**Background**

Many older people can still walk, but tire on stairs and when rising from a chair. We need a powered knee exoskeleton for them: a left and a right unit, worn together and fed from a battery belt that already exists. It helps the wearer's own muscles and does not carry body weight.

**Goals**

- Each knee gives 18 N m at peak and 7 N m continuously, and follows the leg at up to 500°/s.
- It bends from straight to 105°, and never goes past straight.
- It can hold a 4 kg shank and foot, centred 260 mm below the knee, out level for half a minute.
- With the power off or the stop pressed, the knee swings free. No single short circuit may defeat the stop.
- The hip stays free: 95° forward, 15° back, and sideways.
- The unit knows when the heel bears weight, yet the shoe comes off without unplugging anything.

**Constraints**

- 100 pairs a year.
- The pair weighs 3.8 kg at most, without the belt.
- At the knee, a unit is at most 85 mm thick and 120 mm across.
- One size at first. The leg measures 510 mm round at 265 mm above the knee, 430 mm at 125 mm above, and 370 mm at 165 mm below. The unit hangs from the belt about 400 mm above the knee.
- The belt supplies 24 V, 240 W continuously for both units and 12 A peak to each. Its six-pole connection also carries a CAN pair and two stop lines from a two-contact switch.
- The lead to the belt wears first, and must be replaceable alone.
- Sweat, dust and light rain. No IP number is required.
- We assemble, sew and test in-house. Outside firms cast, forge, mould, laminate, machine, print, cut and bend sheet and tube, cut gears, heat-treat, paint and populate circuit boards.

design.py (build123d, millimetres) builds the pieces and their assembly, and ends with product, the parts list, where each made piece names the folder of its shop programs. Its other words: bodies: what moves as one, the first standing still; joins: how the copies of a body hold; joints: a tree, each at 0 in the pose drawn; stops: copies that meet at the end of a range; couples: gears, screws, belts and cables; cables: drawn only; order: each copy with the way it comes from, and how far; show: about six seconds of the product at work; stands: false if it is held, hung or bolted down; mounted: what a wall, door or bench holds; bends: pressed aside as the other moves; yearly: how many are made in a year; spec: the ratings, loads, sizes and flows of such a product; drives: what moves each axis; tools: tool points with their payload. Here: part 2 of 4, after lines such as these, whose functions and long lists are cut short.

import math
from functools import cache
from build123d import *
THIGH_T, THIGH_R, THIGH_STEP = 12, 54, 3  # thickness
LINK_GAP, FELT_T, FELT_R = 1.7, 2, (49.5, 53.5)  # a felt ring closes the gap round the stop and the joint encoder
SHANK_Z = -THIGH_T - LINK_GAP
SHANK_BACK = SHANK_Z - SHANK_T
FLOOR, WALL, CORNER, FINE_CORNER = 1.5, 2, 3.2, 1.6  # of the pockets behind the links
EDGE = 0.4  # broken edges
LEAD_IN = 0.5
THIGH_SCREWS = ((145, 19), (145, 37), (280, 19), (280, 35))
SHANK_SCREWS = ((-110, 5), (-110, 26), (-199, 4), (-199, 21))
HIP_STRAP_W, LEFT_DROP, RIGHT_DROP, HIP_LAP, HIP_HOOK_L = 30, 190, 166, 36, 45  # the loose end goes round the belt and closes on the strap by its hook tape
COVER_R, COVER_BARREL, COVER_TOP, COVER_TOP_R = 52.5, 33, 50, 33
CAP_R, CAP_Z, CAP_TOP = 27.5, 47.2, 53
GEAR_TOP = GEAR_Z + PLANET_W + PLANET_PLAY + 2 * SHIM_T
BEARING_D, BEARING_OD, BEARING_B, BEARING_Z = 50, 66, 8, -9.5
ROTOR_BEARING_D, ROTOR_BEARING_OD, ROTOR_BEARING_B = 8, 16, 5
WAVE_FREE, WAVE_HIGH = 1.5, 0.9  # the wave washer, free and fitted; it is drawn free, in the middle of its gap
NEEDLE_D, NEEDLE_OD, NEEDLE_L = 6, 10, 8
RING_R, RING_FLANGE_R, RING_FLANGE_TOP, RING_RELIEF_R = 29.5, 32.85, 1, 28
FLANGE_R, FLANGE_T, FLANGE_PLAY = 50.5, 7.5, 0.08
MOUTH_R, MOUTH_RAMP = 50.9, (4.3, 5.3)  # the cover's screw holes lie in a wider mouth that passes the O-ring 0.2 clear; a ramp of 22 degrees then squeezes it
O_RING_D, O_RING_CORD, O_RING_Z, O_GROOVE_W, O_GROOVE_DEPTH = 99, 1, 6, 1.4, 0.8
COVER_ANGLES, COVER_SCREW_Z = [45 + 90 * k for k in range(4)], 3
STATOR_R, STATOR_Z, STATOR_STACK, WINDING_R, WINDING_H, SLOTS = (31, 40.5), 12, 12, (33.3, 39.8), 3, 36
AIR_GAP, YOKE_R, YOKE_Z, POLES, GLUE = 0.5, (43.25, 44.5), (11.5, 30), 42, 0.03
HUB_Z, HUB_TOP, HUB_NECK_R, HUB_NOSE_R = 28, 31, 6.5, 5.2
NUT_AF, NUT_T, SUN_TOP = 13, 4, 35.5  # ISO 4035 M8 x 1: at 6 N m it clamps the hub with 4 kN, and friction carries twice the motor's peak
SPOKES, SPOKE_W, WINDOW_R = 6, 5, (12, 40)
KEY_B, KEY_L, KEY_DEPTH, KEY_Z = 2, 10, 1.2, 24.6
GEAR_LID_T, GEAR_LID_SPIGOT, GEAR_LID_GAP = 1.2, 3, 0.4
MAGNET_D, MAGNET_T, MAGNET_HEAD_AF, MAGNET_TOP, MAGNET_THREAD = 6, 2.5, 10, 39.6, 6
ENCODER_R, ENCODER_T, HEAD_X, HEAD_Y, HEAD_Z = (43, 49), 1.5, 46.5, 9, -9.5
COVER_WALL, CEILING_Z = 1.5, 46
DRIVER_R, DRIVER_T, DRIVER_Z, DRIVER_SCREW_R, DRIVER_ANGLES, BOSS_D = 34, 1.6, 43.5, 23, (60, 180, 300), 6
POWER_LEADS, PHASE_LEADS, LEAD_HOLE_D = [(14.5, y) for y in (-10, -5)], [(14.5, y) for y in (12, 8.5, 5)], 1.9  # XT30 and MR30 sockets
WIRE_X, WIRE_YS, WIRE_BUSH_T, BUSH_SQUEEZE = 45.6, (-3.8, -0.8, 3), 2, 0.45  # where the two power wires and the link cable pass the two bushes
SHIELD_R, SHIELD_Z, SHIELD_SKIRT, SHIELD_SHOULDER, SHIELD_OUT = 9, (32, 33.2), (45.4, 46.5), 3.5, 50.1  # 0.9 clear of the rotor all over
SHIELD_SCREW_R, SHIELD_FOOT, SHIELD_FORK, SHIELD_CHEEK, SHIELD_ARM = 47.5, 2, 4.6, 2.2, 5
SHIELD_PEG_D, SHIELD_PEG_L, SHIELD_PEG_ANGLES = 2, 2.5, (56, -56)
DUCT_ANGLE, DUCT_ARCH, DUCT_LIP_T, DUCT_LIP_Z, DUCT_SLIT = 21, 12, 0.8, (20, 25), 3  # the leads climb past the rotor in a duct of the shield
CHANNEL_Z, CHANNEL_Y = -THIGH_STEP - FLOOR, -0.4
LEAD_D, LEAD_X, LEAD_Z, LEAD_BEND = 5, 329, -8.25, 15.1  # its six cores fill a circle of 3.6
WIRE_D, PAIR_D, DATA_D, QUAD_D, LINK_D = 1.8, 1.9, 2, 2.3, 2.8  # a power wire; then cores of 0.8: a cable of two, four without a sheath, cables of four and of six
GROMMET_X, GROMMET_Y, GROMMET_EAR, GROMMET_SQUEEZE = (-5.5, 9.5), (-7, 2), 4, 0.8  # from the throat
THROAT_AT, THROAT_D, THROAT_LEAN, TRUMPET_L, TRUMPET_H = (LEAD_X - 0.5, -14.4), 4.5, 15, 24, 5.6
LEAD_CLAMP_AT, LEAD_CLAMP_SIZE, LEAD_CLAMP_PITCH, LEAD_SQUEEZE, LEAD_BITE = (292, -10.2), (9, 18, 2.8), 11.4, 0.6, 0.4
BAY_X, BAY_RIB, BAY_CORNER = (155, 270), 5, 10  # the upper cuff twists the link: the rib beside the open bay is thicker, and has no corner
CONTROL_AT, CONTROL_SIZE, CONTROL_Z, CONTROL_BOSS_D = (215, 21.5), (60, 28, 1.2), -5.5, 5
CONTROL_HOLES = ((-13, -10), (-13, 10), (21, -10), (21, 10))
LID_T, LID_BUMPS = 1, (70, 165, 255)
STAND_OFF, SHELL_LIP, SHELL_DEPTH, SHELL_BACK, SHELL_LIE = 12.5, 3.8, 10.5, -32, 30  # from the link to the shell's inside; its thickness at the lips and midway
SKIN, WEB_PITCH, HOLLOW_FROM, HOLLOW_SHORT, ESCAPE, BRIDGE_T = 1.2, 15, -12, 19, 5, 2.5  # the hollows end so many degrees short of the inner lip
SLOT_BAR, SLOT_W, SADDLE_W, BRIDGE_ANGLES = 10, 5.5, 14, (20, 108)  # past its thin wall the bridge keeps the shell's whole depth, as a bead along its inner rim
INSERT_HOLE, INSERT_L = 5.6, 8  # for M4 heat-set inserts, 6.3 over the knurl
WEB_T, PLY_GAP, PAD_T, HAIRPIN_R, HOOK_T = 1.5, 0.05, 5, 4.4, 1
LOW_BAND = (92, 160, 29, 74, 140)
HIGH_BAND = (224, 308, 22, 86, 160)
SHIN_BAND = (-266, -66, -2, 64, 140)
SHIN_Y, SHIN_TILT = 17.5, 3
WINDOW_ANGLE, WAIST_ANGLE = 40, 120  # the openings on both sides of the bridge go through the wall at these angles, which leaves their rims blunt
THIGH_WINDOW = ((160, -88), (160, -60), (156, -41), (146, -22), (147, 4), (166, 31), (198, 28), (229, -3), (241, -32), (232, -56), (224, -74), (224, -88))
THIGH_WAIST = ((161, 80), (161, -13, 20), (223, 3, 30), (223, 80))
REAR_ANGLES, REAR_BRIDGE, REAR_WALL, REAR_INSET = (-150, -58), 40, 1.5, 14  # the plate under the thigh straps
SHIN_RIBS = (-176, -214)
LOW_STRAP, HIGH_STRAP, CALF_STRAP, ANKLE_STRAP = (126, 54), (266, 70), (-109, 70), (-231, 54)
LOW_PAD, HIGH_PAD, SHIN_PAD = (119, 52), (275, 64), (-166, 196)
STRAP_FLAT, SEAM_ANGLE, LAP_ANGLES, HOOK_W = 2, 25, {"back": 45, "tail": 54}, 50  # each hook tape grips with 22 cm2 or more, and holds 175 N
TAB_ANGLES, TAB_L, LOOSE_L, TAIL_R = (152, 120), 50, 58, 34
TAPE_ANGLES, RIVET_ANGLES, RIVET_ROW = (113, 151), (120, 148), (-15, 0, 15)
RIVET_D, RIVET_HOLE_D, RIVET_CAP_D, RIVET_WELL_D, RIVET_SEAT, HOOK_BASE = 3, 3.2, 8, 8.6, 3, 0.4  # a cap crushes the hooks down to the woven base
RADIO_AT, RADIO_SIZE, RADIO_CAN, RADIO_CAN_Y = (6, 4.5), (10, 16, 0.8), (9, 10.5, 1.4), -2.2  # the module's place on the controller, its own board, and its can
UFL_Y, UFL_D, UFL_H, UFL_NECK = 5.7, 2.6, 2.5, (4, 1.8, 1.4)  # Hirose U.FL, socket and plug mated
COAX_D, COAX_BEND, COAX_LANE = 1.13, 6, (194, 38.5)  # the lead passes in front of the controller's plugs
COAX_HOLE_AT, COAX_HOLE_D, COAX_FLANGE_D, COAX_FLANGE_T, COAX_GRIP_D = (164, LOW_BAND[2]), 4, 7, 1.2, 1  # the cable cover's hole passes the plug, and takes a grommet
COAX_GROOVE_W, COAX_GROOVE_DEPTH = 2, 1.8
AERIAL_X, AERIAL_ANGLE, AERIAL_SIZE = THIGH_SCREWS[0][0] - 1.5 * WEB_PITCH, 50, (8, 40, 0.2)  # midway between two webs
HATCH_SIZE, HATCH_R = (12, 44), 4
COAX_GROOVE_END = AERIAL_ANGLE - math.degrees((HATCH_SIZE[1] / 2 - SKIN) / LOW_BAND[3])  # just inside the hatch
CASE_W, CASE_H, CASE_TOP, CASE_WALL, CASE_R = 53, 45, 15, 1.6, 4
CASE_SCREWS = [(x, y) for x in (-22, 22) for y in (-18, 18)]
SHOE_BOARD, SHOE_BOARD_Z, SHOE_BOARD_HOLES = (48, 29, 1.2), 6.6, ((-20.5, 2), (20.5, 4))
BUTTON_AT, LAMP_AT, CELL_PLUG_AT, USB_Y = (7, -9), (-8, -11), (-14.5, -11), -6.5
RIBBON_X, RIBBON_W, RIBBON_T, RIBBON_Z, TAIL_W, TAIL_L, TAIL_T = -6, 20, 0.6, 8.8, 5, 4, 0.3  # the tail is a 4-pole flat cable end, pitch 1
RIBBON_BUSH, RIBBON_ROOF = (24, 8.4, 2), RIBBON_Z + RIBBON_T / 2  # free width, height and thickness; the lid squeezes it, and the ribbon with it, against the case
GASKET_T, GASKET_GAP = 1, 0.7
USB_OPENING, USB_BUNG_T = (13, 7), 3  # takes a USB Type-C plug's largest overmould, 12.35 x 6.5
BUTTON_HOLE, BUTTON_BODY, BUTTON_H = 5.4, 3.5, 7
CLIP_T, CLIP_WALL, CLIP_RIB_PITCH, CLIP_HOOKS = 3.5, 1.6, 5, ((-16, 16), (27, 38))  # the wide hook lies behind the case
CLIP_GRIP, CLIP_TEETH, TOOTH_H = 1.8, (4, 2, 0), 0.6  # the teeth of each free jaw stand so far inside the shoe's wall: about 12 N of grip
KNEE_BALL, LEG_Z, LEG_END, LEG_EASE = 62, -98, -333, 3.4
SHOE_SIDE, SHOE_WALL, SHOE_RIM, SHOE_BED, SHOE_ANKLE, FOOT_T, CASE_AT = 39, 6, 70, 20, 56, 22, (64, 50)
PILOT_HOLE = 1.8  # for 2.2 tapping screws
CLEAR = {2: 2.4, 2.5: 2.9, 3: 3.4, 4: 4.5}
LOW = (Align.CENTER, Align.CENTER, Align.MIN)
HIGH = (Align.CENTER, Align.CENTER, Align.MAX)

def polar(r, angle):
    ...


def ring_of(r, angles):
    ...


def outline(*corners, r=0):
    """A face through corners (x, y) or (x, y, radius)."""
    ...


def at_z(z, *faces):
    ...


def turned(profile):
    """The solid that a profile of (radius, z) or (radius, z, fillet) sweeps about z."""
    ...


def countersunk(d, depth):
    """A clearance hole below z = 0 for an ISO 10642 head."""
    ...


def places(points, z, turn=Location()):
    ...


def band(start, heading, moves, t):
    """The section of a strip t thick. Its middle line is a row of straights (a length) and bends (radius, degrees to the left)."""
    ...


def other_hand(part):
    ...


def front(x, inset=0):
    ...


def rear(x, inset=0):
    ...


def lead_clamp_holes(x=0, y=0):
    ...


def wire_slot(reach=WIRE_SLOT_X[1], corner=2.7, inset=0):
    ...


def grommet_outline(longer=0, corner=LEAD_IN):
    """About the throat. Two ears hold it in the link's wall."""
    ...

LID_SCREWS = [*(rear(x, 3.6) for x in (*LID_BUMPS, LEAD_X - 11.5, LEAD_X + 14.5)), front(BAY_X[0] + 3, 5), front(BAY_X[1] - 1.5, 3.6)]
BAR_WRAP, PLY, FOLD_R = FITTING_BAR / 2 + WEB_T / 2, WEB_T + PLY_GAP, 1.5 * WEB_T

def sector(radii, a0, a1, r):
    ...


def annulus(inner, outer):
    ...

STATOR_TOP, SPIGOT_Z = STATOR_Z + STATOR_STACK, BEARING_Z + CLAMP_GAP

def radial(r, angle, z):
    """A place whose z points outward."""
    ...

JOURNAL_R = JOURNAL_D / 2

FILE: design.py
HUB_FOOT, HUB_BORE_R = GEAR_TOP + ROTOR_BEARING_B, JOURNAL_R + 0.01
HUB_UNDERSIDE = [(HUB_NOSE_R, HUB_FOOT), (HUB_NOSE_R, HUB_FOOT + 0.5), (HUB_NECK_R, HUB_FOOT + 1.2), (HUB_NECK_R, HUB_Z, 2), (YOKE_R[0] - GLUE - EDGE, HUB_Z), (YOKE_R[0] - GLUE, HUB_Z + EDGE),
                 (YOKE_R[0] - GLUE, YOKE_Z[1]), (YOKE_R[1], YOKE_Z[1])]
HUB_RIM = [(YOKE_R[1], HUB_TOP - 0.7), (YOKE_R[1] - 0.7, HUB_TOP)]
KEYWAY_TO = HUB_NOSE_R + 0.1


@cache
def hub_window():
    with BuildSketch() as window:
        add(sector(WINDOW_R, 0, 360 / SPOKES, 0))
        for angle in (0, 360 / SPOKES):
            Rectangle(4 * WINDOW_R[1], SPOKE_W, rotation=angle, mode=Mode.SUBTRACT)
        fillet(window.vertices(), CORNER)
    return window.face()


def make_rotor_hub():
    """The nut clamps it and the upper bearing's inner ring against the sun's teeth; the key clocks it."""
    with BuildPart() as hub:
        add(turned([(HUB_BORE_R, HUB_FOOT + 0.3), (HUB_BORE_R + 0.3, HUB_FOOT), *HUB_UNDERSIDE, *HUB_RIM, (HUB_BORE_R, HUB_TOP)]))
        extrude(at_z(HUB_Z - 1, *[Rot(0, 0, k * 360 / SPOKES) * hub_window() for k in range(SPOKES)]), 5, dir=(0, 0, 1), mode=Mode.SUBTRACT)
        with Locations((KEYWAY_TO / 2, 0, HUB_FOOT)):
            Box(KEYWAY_TO, KEY_B, HUB_TOP - HUB_FOOT, align=LOW, mode=Mode.SUBTRACT)
    return hub.part


def make_gear_lid():
    """Keeps 3 g of lithium complex EP grease in the gears and the needle bearings."""
    bore, spigot, rim, foot, top = HUB_NECK_R + GEAR_LID_GAP, RING_R - 0.1, STATOR_R[0] + 1, STATOR_TOP - GEAR_LID_SPIGOT, STATOR_TOP + GEAR_LID_T
    with BuildPart() as lid:
        add(turned([(bore, foot), (bore + GEAR_LID_T, foot), (bore + GEAR_LID_T, STATOR_TOP), (spigot - 1.5, STATOR_TOP), (spigot - 1.5, foot), (spigot - LEAD_IN, foot), (spigot, foot + LEAD_IN),
                    (spigot, STATOR_TOP), (rim, STATOR_TOP), (rim, top), (bore, top)]))
    return lid.part


MAGNET_POCKET_D, RELIEF_R, RELIEF_W = MAGNET_D + 0.1, 1.15, 1.5
MAGNET_SHANK = [(1.1, SUN_TOP - MAGNET_THREAD), (1.5, SUN_TOP - MAGNET_THREAD + 0.4), (1.5, SUN_TOP - RELIEF_W)]
MAGNET_CROWN = [(MAGNET_HEAD_AF / 2 - 0.2, MAGNET_TOP), (MAGNET_HEAD_AF / 2 + 1, MAGNET_TOP - 0.7)]


def make_magnet_screw():
    """Carries the rotor encoder's magnet. It seats on the sun shaft's end, clear of the nut, and takes no torque."""
    relief = [(RELIEF_R, SUN_TOP - RELIEF_W), (RELIEF_R, SUN_TOP), (MAGNET_CROWN[1][0], SUN_TOP)]
    with BuildPart() as screw:
        add(turned([(0, SUN_TOP - MAGNET_THREAD), *MAGNET_SHANK, *relief, *MAGNET_CROWN[::-1], (0, MAGNET_TOP)]))
        with Locations((0, 0, MAGNET_TOP)):
            add(hex_socket(MAGNET_HEAD_AF, MAGNET_TOP), mode=Mode.INTERSECT)
            Cylinder(MAGNET_POCKET_D / 2, MAGNET_T, align=HIGH, mode=Mode.SUBTRACT)
    return screw.part


CONE_SLOPE = (COVER_R - COVER_TOP_R) / (COVER_TOP - COVER_BARREL)
COVER_IN = COVER_R - COVER_WALL
CONE_IN = COVER_BARREL - 0.8  # where the inner cone starts
COVER_OUTSIDE = [(COVER_R - 0.3, 0.1), (COVER_R, 0.4), (COVER_R, COVER_BARREL, 3), (COVER_TOP_R, COVER_TOP, 2), (CAP_R + LEAD_IN, COVER_TOP)]
COVER_RECESS = [(CAP_R, COVER_TOP - LEAD_IN), (CAP_R, CAP_Z), (0, CAP_Z)]
COVER_INSIDE = [(0, CEILING_Z), (COVER_IN - CONE_SLOPE * (CEILING_Z - CONE_IN), CEILING_Z), (COVER_IN, CONE_IN), (COVER_IN, FLANGE_T + 3), (FLANGE_R, FLANGE_T + 1),
                (FLANGE_R, MOUTH_RAMP[1]), (MOUTH_R, MOUTH_RAMP[0]), (MOUTH_R, 0.8), (MOUTH_R + 0.3, 0.1)]


def make_cover():
    with BuildPart() as cover:
        add(turned(COVER_OUTSIDE + COVER_RECESS + COVER_INSIDE))
        with Locations(*[radial(COVER_R, a, COVER_SCREW_Z) for a in COVER_ANGLES]):
            add(countersunk(2, 3), mode=Mode.SUBTRACT)
    return cover.part


CAP_RIM = [(CAP_R - 0.05 - EDGE, CAP_Z), (CAP_R - 0.05, CAP_Z + EDGE), (CAP_R - 0.05, CAP_TOP - 0.6, 2), (12, CAP_TOP, 200), (0, CAP_TOP)]
CAP_HOLLOW_R, CAP_HOLLOW_Z = CAP_R - 3, CAP_TOP - 2


def make_hub_cap():
    """Bonded into the cover's recess."""
    with BuildPart() as cap:
        add(turned([(0, CAP_HOLLOW_Z), (CAP_HOLLOW_R, CAP_HOLLOW_Z), (CAP_HOLLOW_R, CAP_Z), *CAP_RIM]))
    return cap.part


def make_rotor_shield():
    """Roofs the rotor, carries the driver, and leads the wires past the rotor's rim in a duct. It is screwed to the housing.."""
    (under, top), (inner, outer) = SHIELD_Z, SHIELD_SKIRT
    eaves, face = top - SHIELD_SHOULDER, DRIVER_Z - DRIVER_T
    under_cone = lambda z: (SHIELD_OUT - CONE_SLOPE * (z - CONE_IN), z)
    roof = [(inner, under, SHIELD_SHOULDER - (top - under)), (SHIELD_R, under), (SHIELD_R, top), (outer, top, SHIELD_SHOULDER)]
    leg = [(inner + 0.1, FLANGE_T), (under_cone(CONE_IN + 0.2)[0], FLANGE_T), under_cone(CONE_IN + 0.2)]
    cheek = outline(*leg, under_cone(top - 0.2), (inner - 1, top - 0.2), (inner + 0.1, eaves))
    arm = outline(*leg, under_cone(under + SHIELD_ARM), (DRIVER_SCREW_R, under + SHIELD_ARM), (DRIVER_SCREW_R, top - 0.2), (inner - 1, top - 0.2), (inner + 0.1, eaves))
    with BuildPart() as shield:
        add(turned([(inner, DUCT_ARCH), *roof, (outer, DUCT_ARCH)]))
        extrude(sector((inner - 1, outer + 1), DUCT_ANGLE, 360 - DUCT_ANGLE, 0), eaves - 1, mode=Mode.SUBTRACT)  # open, to let the motor's heat out
        # The duct: two cheeks, and lips that the leads are slipped behind
        for angle in (DUCT_ANGLE, -DUCT_ANGLE):
            extrude(Rot(0, 0, angle) * (Plane.XZ * cheek), SHIELD_CHEEK / 2, both=True)
        extrude(at_z(DUCT_LIP_Z[0], sector((SHIELD_OUT - DUCT_LIP_T, SHIELD_OUT), -DUCT_ANGLE, DUCT_ANGLE, 0)), DUCT_LIP_Z[1] - DUCT_LIP_Z[0])
        with Locations((SHIELD_OUT, 0, DUCT_LIP_Z[0])):
            Box(4 * DUCT_LIP_T, DUCT_SLIT, DUCT_LIP_Z[1] - DUCT_LIP_Z[0], align=LOW, mode=Mode.SUBTRACT)
        # Three arms on forked legs, with a screw in each fork
        for angle in DRIVER_ANGLES:
            extrude(Rot(0, 0, angle) * (Plane.XZ * arm), SHIELD_FORK / 2 + SHIELD_CHEEK, both=True)
        with Locations((0, 0, FLANGE_T + SHIELD_FOOT)):
            with PolarLocations(SHIELD_SCREW_R + 1, len(DRIVER_ANGLES), DRIVER_ANGLES[0]):
                Box(SHIELD_FORK + 2.4, SHIELD_FORK, DRIVER_Z, align=LOW, mode=Mode.SUBTRACT)
        with Locations(*places(ring_of(SHIELD_SCREW_R, DRIVER_ANGLES), FLANGE_T)):
            Hole(CLEAR[2] / 2, SHIELD_FOOT)
        with Locations(*places(ring_of(SHIELD_SCREW_R, SHIELD_PEG_ANGLES), FLANGE_T)):
            Cylinder(SHIELD_PEG_D / 2, SHIELD_PEG_L, align=HIGH)
        with Locations(*places(ring_of(DRIVER_SCREW_R, DRIVER_ANGLES), face)):
            Cylinder(BOSS_D / 2, face - under, align=HIGH)
            Cylinder(PILOT_HOLE / 2, 6, align=HIGH, mode=Mode.SUBTRACT)
    return shield.part


def make_driver_board():
    with BuildPart() as board:
        Cylinder(DRIVER_R, DRIVER_T, align=LOW)
        with Locations(*ring_of(DRIVER_SCREW_R, DRIVER_ANGLES)):
            Hole(2.4 / 2)
        with Locations(*POWER_LEADS, *PHASE_LEADS):
            Hole(LEAD_HOLE_D / 2)
    return board.part


def plain_board(size, holes, d):
    with BuildPart() as board:
        with BuildSketch():
            RectangleRounded(size[0], size[1], 2)
            with Locations(*holes):
                Circle(d / 2, mode=Mode.SUBTRACT)
        extrude(amount=size[2])
    return board.part


def make_control_board():
    return plain_board(CONTROL_SIZE, CONTROL_HOLES, 2.2)


@cache
def cable_cover_outline():
    (x0, x1), start, end = BAY_X, FELT_R[1] + 0.1, LEAD_X + 17.5
    with BuildSketch() as cover:
        add(outline((start, 8), (62, 8), (74, 2), (x0 - 2, 2), front(x0 - 2, 0.5), front(x1 + 2, 0.5), (x1 + 2, 2), (end, 2), rear(end, 0.3), rear(start, 0.3), r=2))
        with Locations(*LID_SCREWS):
            Circle(CLEAR[2.5] / 2, mode=Mode.SUBTRACT)
        with Locations(COAX_HOLE_AT):
            Circle(COAX_HOLE_D / 2, mode=Mode.SUBTRACT)
    return cover.face()


def make_cable_cover():
    """Closes the cable channel and the controller's bay, bedded in sealant that stays soft."""
    with BuildPart() as cover:
        extrude(cable_cover_outline(), LID_T, dir=(0, 0, 1))
    return cover.part


def trumpet():
    """The lead's way through the grommet: a round throat that seals on the sheath, and flares in the link's plane."""
    with BuildPart() as bore:
        with BuildSketch():
            Rectangle(LEAD_BEND, TRUMPET_L, align=(Align.MIN, Align.CENTER))
            with Locations((LEAD_BEND, 0)):
                Circle(LEAD_BEND - THROAT_D / 2, mode=Mode.SUBTRACT)
        revolve(axis=Axis.Y)
        Box(2 * LEAD_BEND, 2 * LEAD_BEND, TRUMPET_H, mode=Mode.INTERSECT)
    return bore.part.rotate(Axis.Z, THROAT_LEAN)


def make_grommet():
    """It stands a little proud of the link's edge, so that the lead meets only rubber. It goes on the lead before the plug, and the cable cover squeezes it
    between two screws."""
    with BuildPart() as grommet:
        extrude(grommet_outline(), (THIGH_T + CHANNEL_Z + GROMMET_SQUEEZE) / 2, both=True)
        add(trumpet(), mode=Mode.SUBTRACT)
    return grommet.part


def make_lead_clamp():
    """A round rib under it bites the sheath.."""
    length, width, t = LEAD_CLAMP_SIZE
    with BuildPart() as clamp:
        with BuildSketch():
            RectangleRounded(length, width, FINE_CORNER)
        extrude(amount=t)
        with Locations((0, 0, t / 2 - LEAD_BITE)):
            Cylinder(t / 2, LEAD_D, rotation=(90, 0, 0))
        with Locations(*places(lead_clamp_holes(), t)):
            add(countersunk(2, t), mode=Mode.SUBTRACT)
    return clamp.part


def bush_outline(*slot):
    with BuildSketch() as bush:
        add(wire_slot(*slot, inset=-BUSH_SQUEEZE))
        for y, d in zip(WIRE_YS, (WIRE_D, WIRE_D, LINK_D)):
            with Locations((WIRE_X, y)):
                Circle(0.45 * d, mode=Mode.SUBTRACT)
    return bush.face()


def make_wire_bush():
    """Plugs the slot where the wires leave the thigh link. A knife slit, left undrawn, leads to each hole."""
    with BuildPart() as bush:
        extrude(bush_outline(FLANGE_R, CORNER), WIRE_BUSH_T, dir=(0, 0, 1))
    return bush.part


def make_housing_bush():
    """The same for the housing's shorter slot."""
    with BuildPart() as bush:
        extrude(bush_outline(), WIRE_BUSH_T, dir=(0, 0, 1))
    return bush.part


# ================================================================ Cuffs
def band_z(cuff, link_back):
    return link_back - STAND_OFF - cuff[3]


def across(cuff, link_back, x):
    """A section's plane on the leg's axis: x points outward and y forward."""
    return Plane(origin=(x, cuff[2], band_z(cuff, link_back)), x_dir=(0, 0, 1), z_dir=(-1, 0, 0))


def lip_angles(cuff):
    """The middles of a shell's two round lips."""
    lip = math.degrees(SHELL_LIP / 2 / cuff[3])
    return SHELL_BACK + lip, cuff[4] - lip


@cache
def outer_arc(cuff):
    first, last = lip_angles(cuff)
    return Edge.make_three_point_arc(polar(cuff[3] + SHELL_LIP, first), polar(cuff[3] + SHELL_DEPTH, (first + last) / 2), polar(cuff[3] + SHELL_LIP, last))


def outside(cuff, angle):
    """How far a shell's outside lies from the leg's axis."""
    centre, radius = outer_arc(cuff).arc_center, outer_arc(cuff).radius
    ahead = centre.dot(Vector(*polar(1, angle)))
    return ahead + math.sqrt(radius**2 - centre.length**2 + ahead**2)


def shell_section(cuff, x, link_back):
    inner, (first, last) = cuff[3], lip_angles(cuff)
    lip = lambda start, tip: Edge.make_three_point_arc(polar(inner, start), polar(inner + SHELL_LIP / 2, tip), polar(inner + SHELL_LIP, start))
    inside = Edge.make_three_point_arc(*ring_of(inner, (first, (first + last) / 2, last)))
    return across(cuff, link_back, x) * Face(Wire([inside, lip(last, cuff[4]), outer_arc(cuff), lip(first, SHELL_BACK)]))


def under_skin(cuff, first, last, inner, skin):
    """The part of a section from a radius out to the outer skin."""
    angles = (first, (first + last) / 2, last)
    low, high = ring_of(inner, angles), [polar(outside(cuff, a) - skin, a) for a in angles]
    return Face(Wire([Edge.make_three_point_arc(*low), Edge.make_line(low[2], high[2]), Edge.make_three_point_arc(*high[::-1]), Edge.make_line(high[0], low[0])]))


def hollows(cuff, link_back, x0, x1, web):
    """The hoop channels from x0 to x1, with a web at x = web. Both ends of each open under the pad, to let the powder out."""
    last, mouth = cuff[4] - HOLLOW_SHORT, math.degrees(ESCAPE / cuff[3])
    with BuildSketch() as section:
        add(under_skin(cuff, HOLLOW_FROM, last, cuff[3] - 1, SKIN))
        add(sector((cuff[3] - 2, cuff[3] + SKIN), HOLLOW_FROM + mouth, last - mouth, 0), mode=Mode.SUBTRACT)
    webs = [x0, *(x for x in range(x0 + 5, x1 - 5) if (x - web) % WEB_PITCH == 0), x1]
    return [Solid.extrude(across(cuff, link_back, a + SKIN / 2) * section.face(), (b - a - SKIN, 0, 0)) for a, b in zip(webs, webs[1:])]


def slot_angles(cuff):
    """Where a strap turns round the bars at both ends of a shell."""
    bar = math.degrees(SLOT_BAR / cuff[3])
    return SHELL_BACK + bar, cuff[4] - bar


def round_the_leg(cuff, link_back, x, angle):
    """A place on a shell's inside: x along the leg, z outward."""
    return Pos(x, cuff[2], band_z(cuff, link_back)) * Rot(-angle, 0, 0) * Pos(0, 0, cuff[3])


def strap_slots(cuff, link_back, strap):
    half = math.degrees(SLOT_W / 2 / cuff[3])
    first, last = slot_angles(cuff)
    return [round_the_leg(cuff, link_back, strap[0], a) * Solid.extrude(Pos(0, 0, -2) * outline(*[(i * (strap[1] / 2 + 0.75), j * SLOT_W / 2) for i, j in ((-1, -1), (1, -1), (1, 1), (-1, 1))], r=0.7), (0, 0, SHELL_DEPTH))
            for a in (first + half, last - half)]


def saddle(cuff, link_back, screws):
    """The block between a shell and its link, on a web.."""
    (x0, y0), (x1, y1) = screws
    with BuildPart() as block:
        with BuildSketch(Plane.XY.offset(link_back)):
            with Locations(((x0 + x1) / 2, (y0 + y1) / 2)):
                SlotCenterToCenter(math.dist(*screws), SADDLE_W, rotation=math.degrees(math.atan2(y1 - y0, x1 - x0)))
        extrude(amount=-2 * STAND_OFF)
        with Locations(Location((x0, cuff[2], band_z(cuff, link_back)), (0, 90, 0))):
            Cylinder(cuff[3] + SKIN / 2, 2 * SADDLE_W, mode=Mode.SUBTRACT)
    return block.part


def insert_hole():
    """The insert stops on a shoulder; the melt goes into the smaller hole under it."""
    return turned([(0, 0), (INSERT_HOLE / 2, 0), (INSERT_HOLE / 2, -INSERT_L), (CLEAR[4] / 2, -INSERT_L), (CLEAR[4] / 2, -INSERT_L - 2), (0, -INSERT_L - 2)])


def rivet_places():
    """In the upper thigh strap's frame, on the shell's outside; z points outward."""
    arc = outer_arc(HIGH_BAND)
    return [Pos(arc.arc_center) * radial(arc.radius, angle, z) for angle in RIVET_ANGLES for z in RIVET_ROW]


def coax_groove(wall=0):
    """The aerial's lead lies in it, from the lower band's rim to the hatch, under the pad. A wall round it keeps the inner skin whole.."""
    cuff, back, start, width, depth = LOW_BAND, -THIGH_T, COAX_HOLE_AT[0], COAX_GROOVE_W + 2 * wall, COAX_GROOVE_DEPTH + wall
    with BuildPart() as groove:
        with BuildSketch(round_the_leg(cuff, back, 0, 0)):
            add(band((start, 0), 180, [start - AERIAL_X - COAX_BEND, (COAX_BEND, -90), SKIN], width))
        extrude(amount=depth, both=True)
        with BuildSketch(across(cuff, back, AERIAL_X)):
            add(sector((cuff[3] - 1, cuff[3] + depth), math.degrees(COAX_BEND / cuff[3]), COAX_GROOVE_END, 0))
        extrude(amount=width / 2, both=True)
    return groove.part


def on_its_lips(shell):
    """A shell as it lies in the powder bed."""
    with BuildPart() as lying:
        add(shell.rotate(Axis.X, -SHELL_LIE))
    return lying.part

@cache
def make_thigh_shell_left():
    """Unfilled nylon, dyed black: a carbon or metal filler would screen the aerial."""
    back, low_end, high_start = -THIGH_T, THIGH_SCREWS[0][0], HIGH_PAD[0] - HIGH_PAD[1] // 2
    thin = lambda cuff, x: across(cuff, back, x) * under_skin(cuff, BRIDGE_ANGLES[0], BRIDGE_ANGLES[1], cuff[3] - 2, BRIDGE_T)
    rivets = [across(HIGH_BAND, back, HIGH_STRAP[0]).location * place for place in rivet_places()]
    with BuildPart() as channels:  # they leave a wall round the aerial's lead, and a post round each rivet
        add(hollows(LOW_BAND, back, LOW_BAND[0] + 1, low_end - 2, low_end))
        add(coax_groove(SKIN), mode=Mode.SUBTRACT)
        add(hollows(HIGH_BAND, back, high_start + 1, HIGH_BAND[1] - 1, THIGH_SCREWS[2][0]))
        with Locations(*rivets):
            Cylinder(RIVET_WELL_D / 2 + SKIN, 2 * SHELL_DEPTH, mode=Mode.SUBTRACT)
    with BuildPart() as shell:
        for cuff in (LOW_BAND, HIGH_BAND):
            extrude(shell_section(cuff, cuff[0], back), cuff[1] - cuff[0], dir=(1, 0, 0))
        loft([shell_section(LOW_BAND, LOW_BAND[1], back), shell_section(HIGH_BAND, HIGH_BAND[0], back)], ruled=True)
        add(channels.part, mode=Mode.SUBTRACT)
        with Locations(*rivets):  # the inner caps lie in wells under the pad
            Cylinder(RIVET_HOLE_D / 2, 2 * SHELL_DEPTH, mode=Mode.SUBTRACT)
            with Locations((0, 0, -RIVET_SEAT)):
                Cylinder(RIVET_WELL_D / 2, SHELL_DEPTH, align=HIGH, mode=Mode.SUBTRACT)
        loft([thin(LOW_BAND, low_end + SKIN), thin(LOW_BAND, LOW_BAND[1]), thin(HIGH_BAND, HIGH_BAND[0]), thin(HIGH_BAND, high_start)], ruled=True, mode=Mode.SUBTRACT)  # the bridge has one wall
        with BuildSketch(round_the_leg(LOW_BAND, back, 0, WINDOW_ANGLE)):  # the window at the side
            with BuildLine():
                Spline(*THIGH_WINDOW)
                Line(THIGH_WINDOW[-1], THIGH_WINDOW[0])
            make_face()
        extrude(amount=LOW_BAND[3], both=True, mode=Mode.SUBTRACT)
        with BuildSketch(round_the_leg(LOW_BAND, back, 0, WAIST_ANGLE)):  # the bands part on the inner side too
            add(outline(*THIGH_WAIST))
        extrude(amount=LOW_BAND[3], both=True, mode=Mode.SUBTRACT)
        for cuff, strap, screws in ((LOW_BAND, LOW_STRAP, THIGH_SCREWS[:2]), (HIGH_BAND, HIGH_STRAP, THIGH_SCREWS[2:])):
            add(saddle(cuff, back, screws))
            add(strap_slots(cuff, back, strap), mode=Mode.SUBTRACT)
        with Locations(*places(THIGH_SCREWS, back)):
            add(insert_hole(), mode=Mode.SUBTRACT)
        add(coax_groove(), mode=Mode.SUBTRACT)
        with BuildSketch(round_the_leg(LOW_BAND, back, AERIAL_X, AERIAL_ANGLE) * Pos(0, 0, 2 * SKIN)):  # the aerial goes in through a hatch in the inner skin
            RectangleRounded(*HATCH_SIZE, HATCH_R)
        extrude(amount=-SHELL_DEPTH, mode=Mode.SUBTRACT)
    return on_its_lips(shell.part)


def make_thigh_shell_right():
    return other_hand(make_thigh_shell_left())


def rear_section(cuff, x):
    outer = cuff[3] - WEB_T
    return across(cuff, -THIGH_T, x) * sector((outer - REAR_WALL, outer), *REAR_ANGLES, 0.7)


@cache
def make_rear_plate_left():
    """Joins the two straps behind the thigh."""
    x0, x1 = LOW_BAND[1], HIGH_BAND[0]
    middle = band_z(LOW_BAND, -THIGH_T) - REAR_BRIDGE / 2
    with BuildPart() as plate:
        extrude(rear_section(LOW_BAND, x0), x0 - LOW_BAND[0] - REAR_INSET, dir=(-1, 0, 0))
        loft([rear_section(LOW_BAND, x0), rear_section(HIGH_BAND, x1)], ruled=True)
        extrude(rear_section(HIGH_BAND, x1), HIGH_BAND[1] - x1 - REAR_INSET, dir=(1, 0, 0))
        with BuildSketch(Plane.XZ):
            with Locations(*[((x0 + x1) / 2, middle + way * (REAR_BRIDGE / 2 + 50)) for way in (-1, 1)]):
                RectangleRounded(x1 - x0 - 2, 100, 30)
        extrude(amount=100, mode=Mode.SUBTRACT)
    return plate.part


def make_rear_plate_right():
    return other_hand(make_rear_plate_left())


def shin_place(side):
    """The shank cuff follows the shin, a little askew to the link."""
    return Pos(0, side * SHIN_Y, 0) * Rot(0, 0, side * SHIN_TILT)


@cache
def make_shank_shell_left():
    cuff, back = SHIN_BAND, SHANK_BACK
    screws = [tuple((shin_place(1).inverse() * Pos(x, y)).position)[:2] for x, y in SHANK_SCREWS]
    low, high = ANKLE_STRAP[0] + ANKLE_STRAP[1] / 2 + 8, CALF_STRAP[0] - CALF_STRAP[1] / 2 - 8
    with BuildPart() as shell:
        extrude(shell_section(cuff, cuff[0], back), cuff[1] - cuff[0], dir=(1, 0, 0))
        for x in SHIN_RIBS:  # swellings across the shin
            with BuildPart(mode=Mode.PRIVATE) as rib:
                with Locations(across(cuff, back, x).location * Pos(0, outside(cuff, 90) - 42.5)):
                    Torus(36.5, 10)
                with Locations(across(cuff, back, x).location):
                    Cylinder(cuff[3] + 1, 40, mode=Mode.SUBTRACT)
            add(rib.part)
        add(hollows(cuff, back, cuff[0] + 1, cuff[1] - 1, SHANK_SCREWS[0][0]), mode=Mode.SUBTRACT)
        gap = outline((low, -60), (high, -60), (high, -20, 10), (low, -20, 10))
        extrude(gap, LEG_Z, mode=Mode.SUBTRACT)  # between the straps
        for pair, strap in ((screws[:2], CALF_STRAP), (screws[2:], ANKLE_STRAP)):
            add(saddle(cuff, back, pair))
            add(strap_slots(cuff, back, strap), mode=Mode.SUBTRACT)
        with Locations(*places(screws, back)):
            add(insert_hole(), mode=Mode.SUBTRACT)
    return on_its_lips(shell.part)


def make_shank_shell_right():
    return other_hand(make_shank_shell_left())


def pad_path(cuff):
    first, last = slot_angles(cuff)
    radius, spare = cuff[3] - PAD_T / 2, math.degrees((SLOT_W + 2) / cuff[3])
    return polar(radius, first + spare), first + spare + 90, [(radius, last - first - 2 * spare)]


def make_pad(cuff, pad):
    """Lines a shell."""
    with BuildPart() as liner:
        extrude(band(*pad_path(cuff), PAD_T), pad[1] / 2, both=True)
    return liner.part


def make_low_thigh_pad():
    return make_pad(LOW_BAND, LOW_PAD)


def make_high_thigh_pad():
    return make_pad(HIGH_BAND, HIGH_PAD)


def make_shin_pad():
    return make_pad(SHIN_BAND, SHIN_PAD)


STRAPS = {"low_thigh": (LOW_BAND, LOW_STRAP, "back"), "high_thigh": (HIGH_BAND, HIGH_STRAP, "tab"), "calf": (SHIN_BAND, CALF_STRAP, "tail"), "ankle": (SHIN_BAND, ANKLE_STRAP, "back")}


def hairpin(cuff, lies_at):
    """A strap's turn round a bar, back to a radius: the slant's length, and the degrees of the leg that it takes."""
    reach = cuff[3] - WEB_T / 2 + HAIRPIN_R
    slant = math.sqrt(reach**2 + STRAP_FLAT**2 - (lies_at - HAIRPIN_R) ** 2)
    return slant, math.degrees(math.atan2(slant, lies_at - HAIRPIN_R) - math.atan2(STRAP_FLAT, reach))


def strap_ends(cuff):
    """Where a strap's run behind the leg begins and ends."""
    (first, last), lead = slot_angles(cuff), math.degrees(math.atan(STRAP_FLAT / (cuff[3] - WEB_T / 2)))
    return first - lead, last + lead


def tab_moves(cuff):
    """Out through the inner slot, and on over the hook tape on the shell's outside."""
    angle, arc = strap_ends(cuff)[1], outer_arc(cuff)
    lies_at = arc.radius + HOOK_T + WEB_T / 2
    first = Vector(*polar(cuff[3] - WEB_T / 2 + FOLD_R, angle)) + Vector(*polar(STRAP_FLAT, angle - 90))  # the middles of the two folds
    gap = arc.arc_center + Vector(*polar(lies_at - FOLD_R, TAB_ANGLES[0])) - first
    rise = math.sqrt(gap.length**2 - (2 * FOLD_R) ** 2)
    heading = math.degrees(math.atan2(gap.Y, gap.X) + math.atan2(2 * FOLD_R, rise))
    return [(FOLD_R, heading - angle + 90), rise, (FOLD_R, TAB_ANGLES[0] - 90 - heading), (lies_at, TAB_ANGLES[1] - TAB_ANGLES[0]), TAB_L]


def strap_path(cuff, end):
    """A strap has loop pile on both faces. It starts in a seam, turns round the shell's rear bar and runs behind the leg. Its far end goes through the inner slot and closes
    on hook tape: "back" onto itself, "tail" the same with a loose round end, "tab" on the shell with a pull tab. The ends are."""
    (first, last), radius = strap_ends(cuff), cuff[3] - WEB_T / 2
    sewn, hooked = radius + PLY, radius + WEB_T + HOOK_T
    slant, over = hairpin(cuff, sewn)
    start = first - over - SEAM_ANGLE
    moves = [(sewn, SEAM_ANGLE), slant, (HAIRPIN_R, 180 + over), STRAP_FLAT, (radius, last - first - 360), STRAP_FLAT]
    if end == "tab":
        moves += tab_moves(cuff)
    else:
        slant, over = hairpin(cuff, hooked)
        moves += [(HAIRPIN_R, 180 + over), slant, (hooked, LAP_ANGLES[end])] + [LOOSE_L] * (end == "tail")
    return polar(sewn, start), start + 90, moves


def make_hook_tape(name):
    """Sewn under a strap's lapping end, or riveted on the shell under its tab."""
    cuff, (_, width), end = STRAPS[name]
    if end == "tab":
        arc = outer_arc(cuff)
        section = Pos(arc.arc_center) * sector((arc.radius, arc.radius + HOOK_T), *TAPE_ANGLES, 0)
    else:
        start = strap_ends(cuff)[1] + hairpin(cuff, cuff[3] + HOOK_T + WEB_T / 2)[1]
        section = sector((cuff[3], cuff[3] + HOOK_T), start, start + LAP_ANGLES[end], 0)
    with BuildPart() as tape:
        extrude(section, HOOK_W / 2, both=True)
        if end == "tab":
            with Locations(*[place * Pos(0, 0, HOOK_BASE) for place in rivet_places()]):
                Cylinder(RIVET_HOLE_D / 2, 2 * HOOK_T, mode=Mode.SUBTRACT)  # pierced with a hot awl
                Cylinder(RIVET_WELL_D / 2, HOOK_T, align=LOW, mode=Mode.SUBTRACT)
    return tape.part


def make_strap(name):
    cuff, (_, width), end = STRAPS[name]
    with BuildPart() as strap:
        extrude(band(*strap_path(cuff, end), WEB_T), width / 2, both=True)
        if end == "tail":
            cuts = [e for e in strap.edges() if abs(e.length - WEB_T) < 0.001]
            fillet(sorted(cuts, key=lambda e: -math.hypot(e.center().X, e.center().Y))[:2], TAIL_R)
    return strap.part


def make_low_thigh_strap():
    return make_strap("low_thigh")


def make_high_thigh_strap():
    return make_strap("high_thigh")


def make_calf_strap():
    return make_strap("calf")


def make_ankle_strap():
    return make_strap("ankle")


# ================================================================ Shoe module
SHOE_BOARD_TOP = SHOE_BOARD_Z + SHOE_BOARD[2]


USB_Z, BUSH_Y = SHOE_BOARD_TOP + 1.6, CASE_H / 2 - CASE_WALL - RIBBON_BUSH[2] / 2


def make_shoe_case():
    """It goes on last, over the board and its plugged leads."""
    rim, roof, (bush_w, _, bush_t) = CASE_WALL + GASKET_GAP, CASE_TOP - CASE_WALL, RIBBON_BUSH
    with BuildPart() as case:
        with BuildSketch(Plane.XY.offset(rim)):
            RectangleRounded(CASE_W, CASE_H, CASE_R)
        extrude(amount=CASE_TOP - rim)
        fillet(case.edges().group_by(Axis.Z)[-1], 2)
        with BuildSketch(Plane.XY.offset(rim)):
            RectangleRounded(CASE_W - 2 * CASE_WALL, CASE_H - 2 * CASE_WALL, CASE_R - CASE_WALL)
        extrude(amount=roof - rim, mode=Mode.SUBTRACT)
        with Locations((RIBBON_X, BUSH_Y, rim)):  # a pocket for the ribbon's bush, and the ribbon's notch through both its walls
            Box(bush_w + 2.4, bush_t + 2.4, roof - rim, align=LOW)
            Box(bush_w, bush_t + 0.1, RIBBON_ROOF - rim, align=LOW, mode=Mode.SUBTRACT)
            Box(RIBBON_W + 1, bush_t + 4 * CASE_WALL, RIBBON_ROOF - rim, align=LOW, mode=Mode.SUBTRACT)
        with Locations(*places(CASE_SCREWS, rim)):
            Cylinder(3.1, roof - rim, align=LOW)
        with Locations(*places(CASE_SCREWS, CASE_WALL)):  # the bosses stop on the lid, and so set the gasket's squeeze
            Cylinder(2.3, GASKET_GAP, align=LOW)
            Cylinder(PILOT_HOLE / 2, 8, align=LOW, mode=Mode.SUBTRACT)
        with Locations((*BUTTON_AT, CASE_TOP)):
            Hole(BUTTON_HOLE / 2)
        with Locations((*LAMP_AT, CASE_TOP)):
            Hole(3.2 / 2)
        with BuildSketch(Plane.YZ.offset(CASE_W / 2)):
            with Locations((USB_Y, USB_Z)):
                RectangleRounded(*USB_OPENING, 1)
        extrude(amount=-CASE_WALL - 0.2, mode=Mode.SUBTRACT)
    return case.part


def make_shoe_lid():
    """The cell and the board are built up on it."""
    with BuildPart() as lid:
        with BuildSketch():
            RectangleRounded(CASE_W, CASE_H, CASE_R)
        extrude(amount=CASE_WALL)
        x, y = CASE_W / 2 - CASE_WALL - 0.85, CASE_H / 2 - CASE_WALL - 0.85
        for at, length, turn in (((13, y), 8, 0), ((0, -y), 30, 0), ((x, 0), 22, 90), ((-x, 0), 22, 90)):  # lips locate it in the case
            with Locations(Location((*at, CASE_WALL), (0, 0, turn))):
                Box(length, 1.2, 2.2, align=LOW)
        with Locations(*places(SHOE_BOARD_HOLES, SHOE_BOARD_Z)):
            Cylinder(2.4, SHOE_BOARD_Z - CASE_WALL, align=HIGH)
            Cylinder(PILOT_HOLE / 2, 5.8, align=HIGH, mode=Mode.SUBTRACT)
        with Locations(*CASE_SCREWS):
            Hole(2.6 / 2)
    return lid.part


def shoe_gasket_outline():
    with BuildSketch() as gasket:
        RectangleRounded(CASE_W, CASE_H, CASE_R)
        RectangleRounded(CASE_W - 2 * CASE_WALL, CASE_H - 2 * CASE_WALL, CASE_R - CASE_WALL, mode=Mode.SUBTRACT)
    return gasket.face()


def make_shoe_gasket():
    """Closed-cell foam."""
    with BuildPart() as gasket:
        extrude(shoe_gasket_outline(), GASKET_T, dir=(0, 0, 1))
    return gasket.part


def ribbon_bush_outline():
    with BuildSketch() as bush:
        Rectangle(*RIBBON_BUSH[:2], align=(Align.CENTER, Align.MAX))
        Rectangle(RIBBON_W, 2 * RIBBON_T, mode=Mode.SUBTRACT)
    return bush.face()


def make_ribbon_bush():
    """Seals the ribbon's notch and takes the pull off its socket."""
    with BuildPart() as bush:
        extrude(ribbon_bush_outline(), RIBBON_BUSH[2], dir=(0, 0, 1))
    return bush.part


def usb_bung_outline():
    with BuildSketch() as bung:
        RectangleRounded(USB_OPENING[0] + 0.8, USB_OPENING[1] + 0.8, 1.4)
    return bung.face()


def make_usb_bung():
    """It stands proud, and is picked out to charge the cell."""
    with BuildPart() as bung:
        extrude(usb_bung_outline(), USB_BUNG_T, dir=(0, 0, 1))
    return bung.part


@cache
def make_shoe_clip_left():
    """Two toothed hooks go over the rim of the shoe, the wide one behind the case and the narrow one beside it."""
    rim, inner, t = SHOE_RIM - CASE_AT[1], -CLIP_T - SHOE_WALL, CLIP_WALL
    w, h, end = CASE_W / 2 - 0.5, CASE_H / 2 - 0.5, CLIP_HOOKS[1][1]
    first, last, leaf = CLIP_TEETH[0] + 1, CLIP_TEETH[-1] - 1, inner + CLIP_GRIP - TOOTH_H
    teeth = lambda tip, way: [(first, tip - way * TOOTH_H), *(p for y in CLIP_TEETH for p in ((y + 0.4, tip), (y - 1, tip - way * TOOTH_H)))]  # steeper toward the rim
    plate = outline((-w, -h), (w, -h), (w, -14, 0), (end, -14), (end, h, 0), (-w, h), r=3.5)
    hook = outline((rim - 2, 0), (h, 0), (h, inner - 0.5 - t, 2), (first, leaf - t), (last, leaf - t), (-8, inner - 1 - t), (-8, inner - 1),  # with a lead-in
                   *teeth(inner + CLIP_GRIP, 1)[::-1], (rim, inner - 0.5, 0.6), (rim, -t, 0.6), (rim - 2, -t))
    jaw = outline((first + 3, -t), *teeth(-CLIP_T - CLIP_GRIP, -1), (last - 5, -t))
    with BuildPart() as clip:
        extrude(plate, -t)
        for x0, x1 in CLIP_HOOKS:
            extrude(Plane.YZ.offset(x0) * hook, x1 - x0, dir=(1, 0, 0))
            ribs = round((x1 - x0) / CLIP_RIB_PITCH)  # the fixed jaw is a row of toothed ribs
            extrude([Plane.YZ.offset(x0 + k * (x1 - x0 - t) / ribs) * jaw for k in range(ribs + 1)], t, dir=(1, 0, 0))
        with Locations(*CASE_SCREWS):
            Hole(2.6 / 2)
    return clip.part


def make_shoe_clip_right():
    with BuildPart() as clip:
        add(make_shoe_clip_left().mirror(Plane.YZ))
    return clip.part


def make_shoe_board():
    return plain_board(SHOE_BOARD, SHOE_BOARD_HOLES, 2.4)


# ================================================================ Bought parts
def hex_socket(af, depth):
    return Solid.extrude(Face(Wire.make_polygon([polar(af / math.sqrt(3), 60 * k) for k in range(6)])), (0, 0, -depth))


def screw_of(head, d, length, key, depth):
    with BuildPart() as screw:
        add(turned([(0, -length), (0.38 * d, -length), (d / 2, 0.12 * d - length), *head, (0, head[-1][1])]))
        with Locations((0, 0, head[-1][1])):
            add(hex_socket(key, depth), mode=Mode.SUBTRACT)
    return screw.part


def make_cap_screw(d, length):
    r, key = {2: (1.9, 1.5), 2.5: (2.25, 2), 3: (2.75, 2.5)}[d]
    return screw_of([(d / 2, 0), (r, 0), (r, 0.9 * d), (r - 0.08 * d, d)], d, length, key, 0.55 * d)


def make_button_screw(d, length):
    r, h, key = {2.5: (2.35, 1.4, 1.5), 4: (3.8, 2.2, 2.5)}[d]
    return screw_of([(d / 2, 0), (r, 0), (r, 0.15 * h), (0.72 * r, 0.8 * h, r), (0.42 * r, h)], d, length, key, 0.6 * h)


def make_countersunk_screw(d, length):
    return screw_of([(d / 2, -0.62 * d), (1.12 * d, 0)], d, length, 0.62 * d, 0.45 * d)


def make_pan_screw(d, length, r, h, point=0.0):
    tip = [(0.2, -length), (d / 2, point - length)] if point else [(0.38 * d, -length), (d / 2, 0.12 * d - length)]
    with BuildPart() as screw:
        add(turned([(0, -length), *tip, (d / 2, 0), (r, 0), (r, 0.45 * h), (0.62 * r, h), (0, h)]))
        with Locations((0, 0, h)):
            for turn in (0, 90):
                Box(r, 0.45, 1.6, rotation=(0, 0, turn), mode=Mode.SUBTRACT)
    return screw.part


def make_tapping_screw(length):
    return make_pan_screw(2.2, length, 2.1, 1.83, 1.76)


def make_pin(d, length, lead=0.1):
    c = 0.1 * d
    with BuildPart() as pin:
        add(turned([(0, 0), (d / 2 - c, 0), (d / 2, lead * d), (d / 2, length - lead * d), (d / 2 - c, length), (0, length)]))
    return pin.part


def make_dowel(d, length):
    return make_pin(d, length, 0.2)


def make_tape_rivet():
    """Its two halves as they are when set, the shell's outside at z = 0. They are one solid."""
    cap, stem, rim = RIVET_CAP_D / 2, RIVET_D / 2, (HOOK_T - HOOK_BASE) / 2
    with BuildPart() as rivet:
        add(turned([(0, HOOK_T), (cap, HOOK_T, rim), (cap, HOOK_BASE), (stem, HOOK_BASE), (stem, -RIVET_SEAT), (cap, -RIVET_SEAT), (cap, -RIVET_SEAT - 2 * rim, rim), (0, -RIVET_SEAT - 2 * rim)]))
    return rivet.part


def make_rotor_nut():
    corner, bore = NUT_AF / math.sqrt(3), ROTOR_BEARING_D / 2
    with BuildPart() as nut:
        add(turned([(bore, 0), (NUT_AF / 2 - 0.1, 0), (corner + 0.1, 0.8), (corner + 0.1, NUT_T - 0.8), (NUT_AF / 2 - 0.1, NUT_T), (bore, NUT_T)]))
        with Locations((0, 0, NUT_T)):
            add(hex_socket(NUT_AF, NUT_T), mode=Mode.INTERSECT)
    return nut.part


def make_cuff_insert():
    """Its knurl, which melts into the hole's wall, is left undrawn."""
    return make_ring(2, INSERT_HOLE / 2 + 0.04, -INSERT_L, 0)


def make_hip_hook_tape():
    with BuildPart() as tape:
        Box(HIP_HOOK_L, HOOK_T, HIP_STRAP_W, align=(Align.MIN, Align.CENTER, Align.CENTER))
    return tape.part


def make_ring(inner, outer, z0, z1):
    with BuildPart() as ring:
        extrude(at_z(z0, annulus(inner, outer)), z1 - z0)
    return ring.part


def make_block(length, width, height):
    with BuildPart() as block:
        Box(length, width, height, align=LOW)
        chamfer(block.edges().filter_by(Axis.X).group_by(Axis.Z)[-1], min(0.6, height / 4))
    return block.part


def make_stator_stack():
    with BuildPart() as stack:
        extrude(at_z(STATOR_Z, annulus(*STATOR_R)), STATOR_STACK)
        with Locations((0, 0, STATOR_Z)):
            with PolarLocations(STATOR_R[1], SLOTS):
                Box(2, 1.6, STATOR_STACK, align=LOW, mode=Mode.SUBTRACT)  # slot mouths
    return stack.part


def make_stator_windings():
    (inner, outer), c = WINDING_R, 1.2
    with BuildPart() as windings:
        for z, h in ((STATOR_Z, -WINDING_H), (STATOR_TOP, WINDING_H)):
            add(turned([(inner, z), (outer, z), (outer, z + h * 0.65), (outer - c, z + h), (inner + c, z + h), (inner, z + h * 0.65)]))
            with Locations((0, 0, z + h)):
                with PolarLocations((inner + outer) / 2, SLOTS):
                    Box(outer - inner + 1, 1, 1.5 * WINDING_H, mode=Mode.SUBTRACT)  # between the coils
    return windings.part


def make_rotor_ring():
    inner = STATOR_R[1] + AIR_GAP
    with BuildPart() as rotor:
        extrude(at_z(STATOR_Z - 0.5, annulus(inner, YOKE_R[0] + 0.1)), STATOR_STACK + 1)
        with Locations((0, 0, STATOR_Z - 1)):
            with PolarLocations(inner + 1, POLES):
                Box(4, 1, STATOR_STACK + 2, align=LOW, mode=Mode.SUBTRACT)  # between the magnets
        extrude(at_z(YOKE_Z[0], annulus(*YOKE_R)), YOKE_Z[1] - YOKE_Z[0])
    return rotor.part


BALL_CIRCLE, BALL_D, BALLS = (BEARING_D + BEARING_OD) / 4, 4, 26


def make_race(inner, outer):
    with BuildPart() as ring:
        with BuildSketch(Plane.XZ) as section:
            with Locations(((inner + outer) / 2, BEARING_B / 2)):
                Rectangle(outer - inner, BEARING_B)
            chamfer(section.vertices(), 0.3)
            with Locations((BALL_CIRCLE, BEARING_B / 2)):
                Circle(0.52 * BALL_D, mode=Mode.SUBTRACT)
        revolve(axis=Axis.Z)
    return ring.part


def make_bearing_balls():
    with BuildPart() as balls:
        extrude(at_z(BEARING_B / 2 - 0.8, annulus(BALL_CIRCLE - 0.7, BALL_CIRCLE + 0.7)), 0.8 * BALL_D)  # the cage
        with Locations((0, 0, BEARING_B / 2)):
            with PolarLocations(BALL_CIRCLE, BALLS):
                Sphere(BALL_D / 2)
    return balls.part


NEEDLE_ROLLER, NEEDLE_COUNT, NEEDLE_WALL = 1.5, 12, 0.5


def make_needle_cup():
    with BuildPart() as cup:
        Cylinder(NEEDLE_OD / 2, NEEDLE_L)
        fillet(cup.edges().filter_by(GeomType.CIRCLE), 0.8 * NEEDLE_WALL)  # drawn and rolled over
        Cylinder(NEEDLE_OD / 2 - NEEDLE_WALL, NEEDLE_L - 2 * NEEDLE_WALL, mode=Mode.SUBTRACT)
        Cylinder(NEEDLE_D / 2 + 0.2 * NEEDLE_ROLLER, NEEDLE_L, mode=Mode.SUBTRACT)  # the lips keep the cage in
    return Pos(0, 0, NEEDLE_L / 2) * cup.part


def make_needles():
    middle, room = (NEEDLE_D + NEEDLE_ROLLER) / 2, NEEDLE_L - 2 * NEEDLE_WALL
    with BuildPart() as needles:
        Cylinder(middle + 0.25 * NEEDLE_ROLLER, room - 0.2)  # the cage
        Cylinder(middle - 0.2 * NEEDLE_ROLLER, room, mode=Mode.SUBTRACT)
        with PolarLocations(middle, NEEDLE_COUNT):
            Cylinder(NEEDLE_ROLLER / 2 - 0.01, room - 0.4 * NEEDLE_ROLLER - 0.6)
    return Pos(0, 0, NEEDLE_L / 2) * needles.part


def make_wave_washer():
    crest = (WAVE_FREE - 0.2) / 2
    wave = lambda r: Edge.make_spline([(*polar(r, a), crest + crest * math.cos(math.radians(3 * a))) for a in range(0, 360, 10)], periodic=True)
    with BuildPart() as washer:
        extrude(Face.make_surface_from_curves(wave(6.4), wave(7.8)), amount=0.2, dir=(0, 0, 1))
    return washer.part


def make_key():
    with BuildPart() as key:
        with BuildSketch():
            SlotOverall(KEY_L, KEY_B)
        extrude(amount=KEY_B)
    return key.part


def make_o_ring():
    with BuildPart() as ring:
        Torus((O_RING_D + O_RING_CORD) / 2, O_RING_CORD / 2)
    return ring.part


def make_read_head():
    with BuildPart() as head:
        with BuildSketch():
            RectangleRounded(8.4, 23, 2)
            with Locations((0, -HEAD_Y), (0, HEAD_Y)):
                Circle(1.1, mode=Mode.SUBTRACT)
        extrude(amount=1)
        Box(5, 9, HEAD_Z - SHANK_Z - 0.6, align=LOW)
    return head.part


UFL_Z = RADIO_SIZE[2] + UFL_H - UFL_NECK[2] / 2  # where the lead leaves its plug


def make_radio_module():
    """Its socket and the aerial's mated plug are one solid with it."""
    with BuildPart() as module:
        Box(*RADIO_SIZE, align=LOW)
        with Locations((0, RADIO_CAN_Y, RADIO_SIZE[2])):
            Box(*RADIO_CAN, align=LOW)
        with Locations((0, UFL_Y, RADIO_SIZE[2])):
            Cylinder(UFL_D / 2, UFL_H, align=LOW)
        with Locations((-UFL_NECK[0] / 2, UFL_Y, UFL_Z)):
            Box(*UFL_NECK)
    return module.part


def make_aerial():
    """Drawn as it lies, stuck under the shell's outer skin."""
    (width, length, t), arc = AERIAL_SIZE, outer_arc(LOW_BAND)
    radius, feed = arc.radius - SKIN, Vector(*polar(outside(LOW_BAND, AERIAL_ANGLE), AERIAL_ANGLE)) - arc.arc_center
    middle, half = math.degrees(math.atan2(feed.Y, feed.X)), math.degrees(length / 2 / radius)
    section = Pos(arc.arc_center) * sector((radius - t, radius), middle - half, middle + half, 0)
    with BuildPart() as aerial:
        extrude(section, width / 2, both=True)
    return aerial.part


def make_aerial_grommet():
    """The cable cover lies from z = 0 up. The slit that lets the lead in is left undrawn."""
    bore, neck, rim, low, high = COAX_GRIP_D / 2, COAX_HOLE_D / 2, COAX_FLANGE_D / 2, -COAX_FLANGE_T, LID_T + COAX_FLANGE_T
    with BuildPart() as grommet:
        add(turned([(bore, low), (rim, low, LEAD_IN), (rim, 0), (neck, 0), (neck, LID_T), (rim, LID_T), (rim, high, LEAD_IN), (bore, high)]))
    return grommet.part


PLUG_L, PLUG_RING_L = 38, 18


def make_plug_body():
    """The lead enters at z = 0."""
    with BuildPart() as plug:
        add(turned([(0, 0), (5, 0, 1), (8.5, -3, 2), (10, -PLUG_L), (8, -PLUG_L), (8, -PLUG_L - PLUG_RING_L - 2), (6.8, -PLUG_L - PLUG_RING_L - 2), (6.8, -PLUG_L - 9), (0, -PLUG_L - 9)]))
        with Locations((0, 0, -PLUG_L - 9)):
            with PolarLocations(3.8, 6):
                Cylinder(0.8, 8, align=HIGH)
            with Locations((-6.5, 0)):
                Box(1.6, 1.6, 10, align=HIGH)  # the key
    return plug.part


def make_plug_ring():
    with BuildPart() as ring:
        add(turned([(8, -PLUG_L), (12, -PLUG_L, 2), (12, -PLUG_L - PLUG_RING_L, 1), (10, -PLUG_L - PLUG_RING_L), (10, -PLUG_L - 4), (8, -PLUG_L - 4)]))
        with Locations((0, 0, -PLUG_L - 3)):
            with PolarLocations(12.6, 10):
                Cylinder(1.3, PLUG_RING_L, align=HIGH, mode=Mode.SUBTRACT)
    return ring.part


def make_button():
    with BuildPart() as switch:
        Box(6, 6, BUTTON_BODY, align=LOW)
        Cylinder(1.75, BUTTON_H, align=LOW)
    return switch.part


def make_button_cap():
    """The case squeezes its flange onto the switch."""
    flange, stem, dome = CASE_TOP - CASE_WALL - SHOE_BOARD_TOP + 0.3, 1.75, BUTTON_HOLE / 2 - 0.2
    with BuildPart() as cap:
        add(turned([(stem, BUTTON_BODY), (4, BUTTON_BODY), (4, flange), (dome, flange), (dome, BUTTON_H + 1, 0.6), (0, BUTTON_H + 1), (0, BUTTON_H), (stem, BUTTON_H)]))
    return cap.part


def make_light_pipe():
    with BuildPart() as pipe:
        add(turned([(0, 0.3), (1.9, 0.3), (1.9, 0), (1.5, 0), (1.5, -5.5), (0, -5.5)]))
    return pipe.part


def make_ribbon_socket():
    with BuildPart() as socket:
        Box(9, 5, 1.9, align=LOW)
        with Locations((0, TAIL_L / 2 - 1, RIBBON_Z - SHOE_BOARD_TOP)):
            Box(TAIL_W, TAIL_L, TAIL_T, mode=Mode.SUBTRACT)
    return socket.part


def make_heel_pad(slack):
    """The force pad under the heel and its ribbon. On the left shoe the slack lies on the case."""
    inner, floor = -CLIP_T - SHOE_WALL - CLIP_WALL - 1.6, SHOE_BED - CASE_AT[1] + RIBBON_T / 2
    start = SHOE_BOARD[1] / 2 + 0.5
    if slack:
        top, over = 29, RIBBON_Z + 7.2 + 2.4
        moves = [24 - start, (3.6, 180), 44, (1.2, -180), top + 20, ((over - inner) / 2, -180)]
    else:
        top = 45
        moves = [top - start, ((RIBBON_Z - inner) / 2, -180)]
    with BuildPart() as pad:
        extrude(Plane.YZ.offset(RIBBON_X) * band((start, RIBBON_Z), 0, moves + [top - floor - 4, (4, 90), 10], RIBBON_T), RIBBON_W / 2, both=True)
        with Locations((RIBBON_X, start - TAIL_L / 2, RIBBON_Z)):
            Box(TAIL_W, TAIL_L, TAIL_T)
        with Locations(Location((RIBBON_X, floor, -CLIP_T - SHOE_SIDE), (90, 0, 0))):
            Cylinder(24, RIBBON_T)
    return pad.part


# ================================================================ Props
def leg_circle(cuff, x, link_back, place=Location(), ease=LEG_EASE):
    z, y = polar(ease - PAD_T - 0.2, 54)
    return place * Wire.make_circle(cuff[3] - ease, Plane(origin=(x, cuff[2] + y, band_z(cuff, link_back) + z), x_dir=(0, 0, -1), z_dir=(1, 0, 0)))


def knee_circle(x, y, r):
    return Wire.make_circle(r, Plane(origin=(x, y, LEG_Z), x_dir=(0, 0, -1), z_dir=(1, 0, 0)))


@cache
def make_dummy_thigh():
    stations = [leg_circle(cuff, x, -THIGH_T, ease=LEG_EASE + REAR_WALL / 2) for cuff, x in ((LOW_BAND, LOW_BAND[0] - 3), (LOW_BAND, LOW_BAND[1]), (HIGH_BAND, HIGH_BAND[0]), (HIGH_BAND, HIGH_BAND[1] - 4))]
    with BuildPart() as thigh:
        add(Solid.make_loft([knee_circle(0, 0, KNEE_BALL - 1), knee_circle(45, 21, 68), *stations], ruled=True))
        with Locations((0, 0, LEG_Z)):
            Sphere(KNEE_BALL)
    return thigh.part
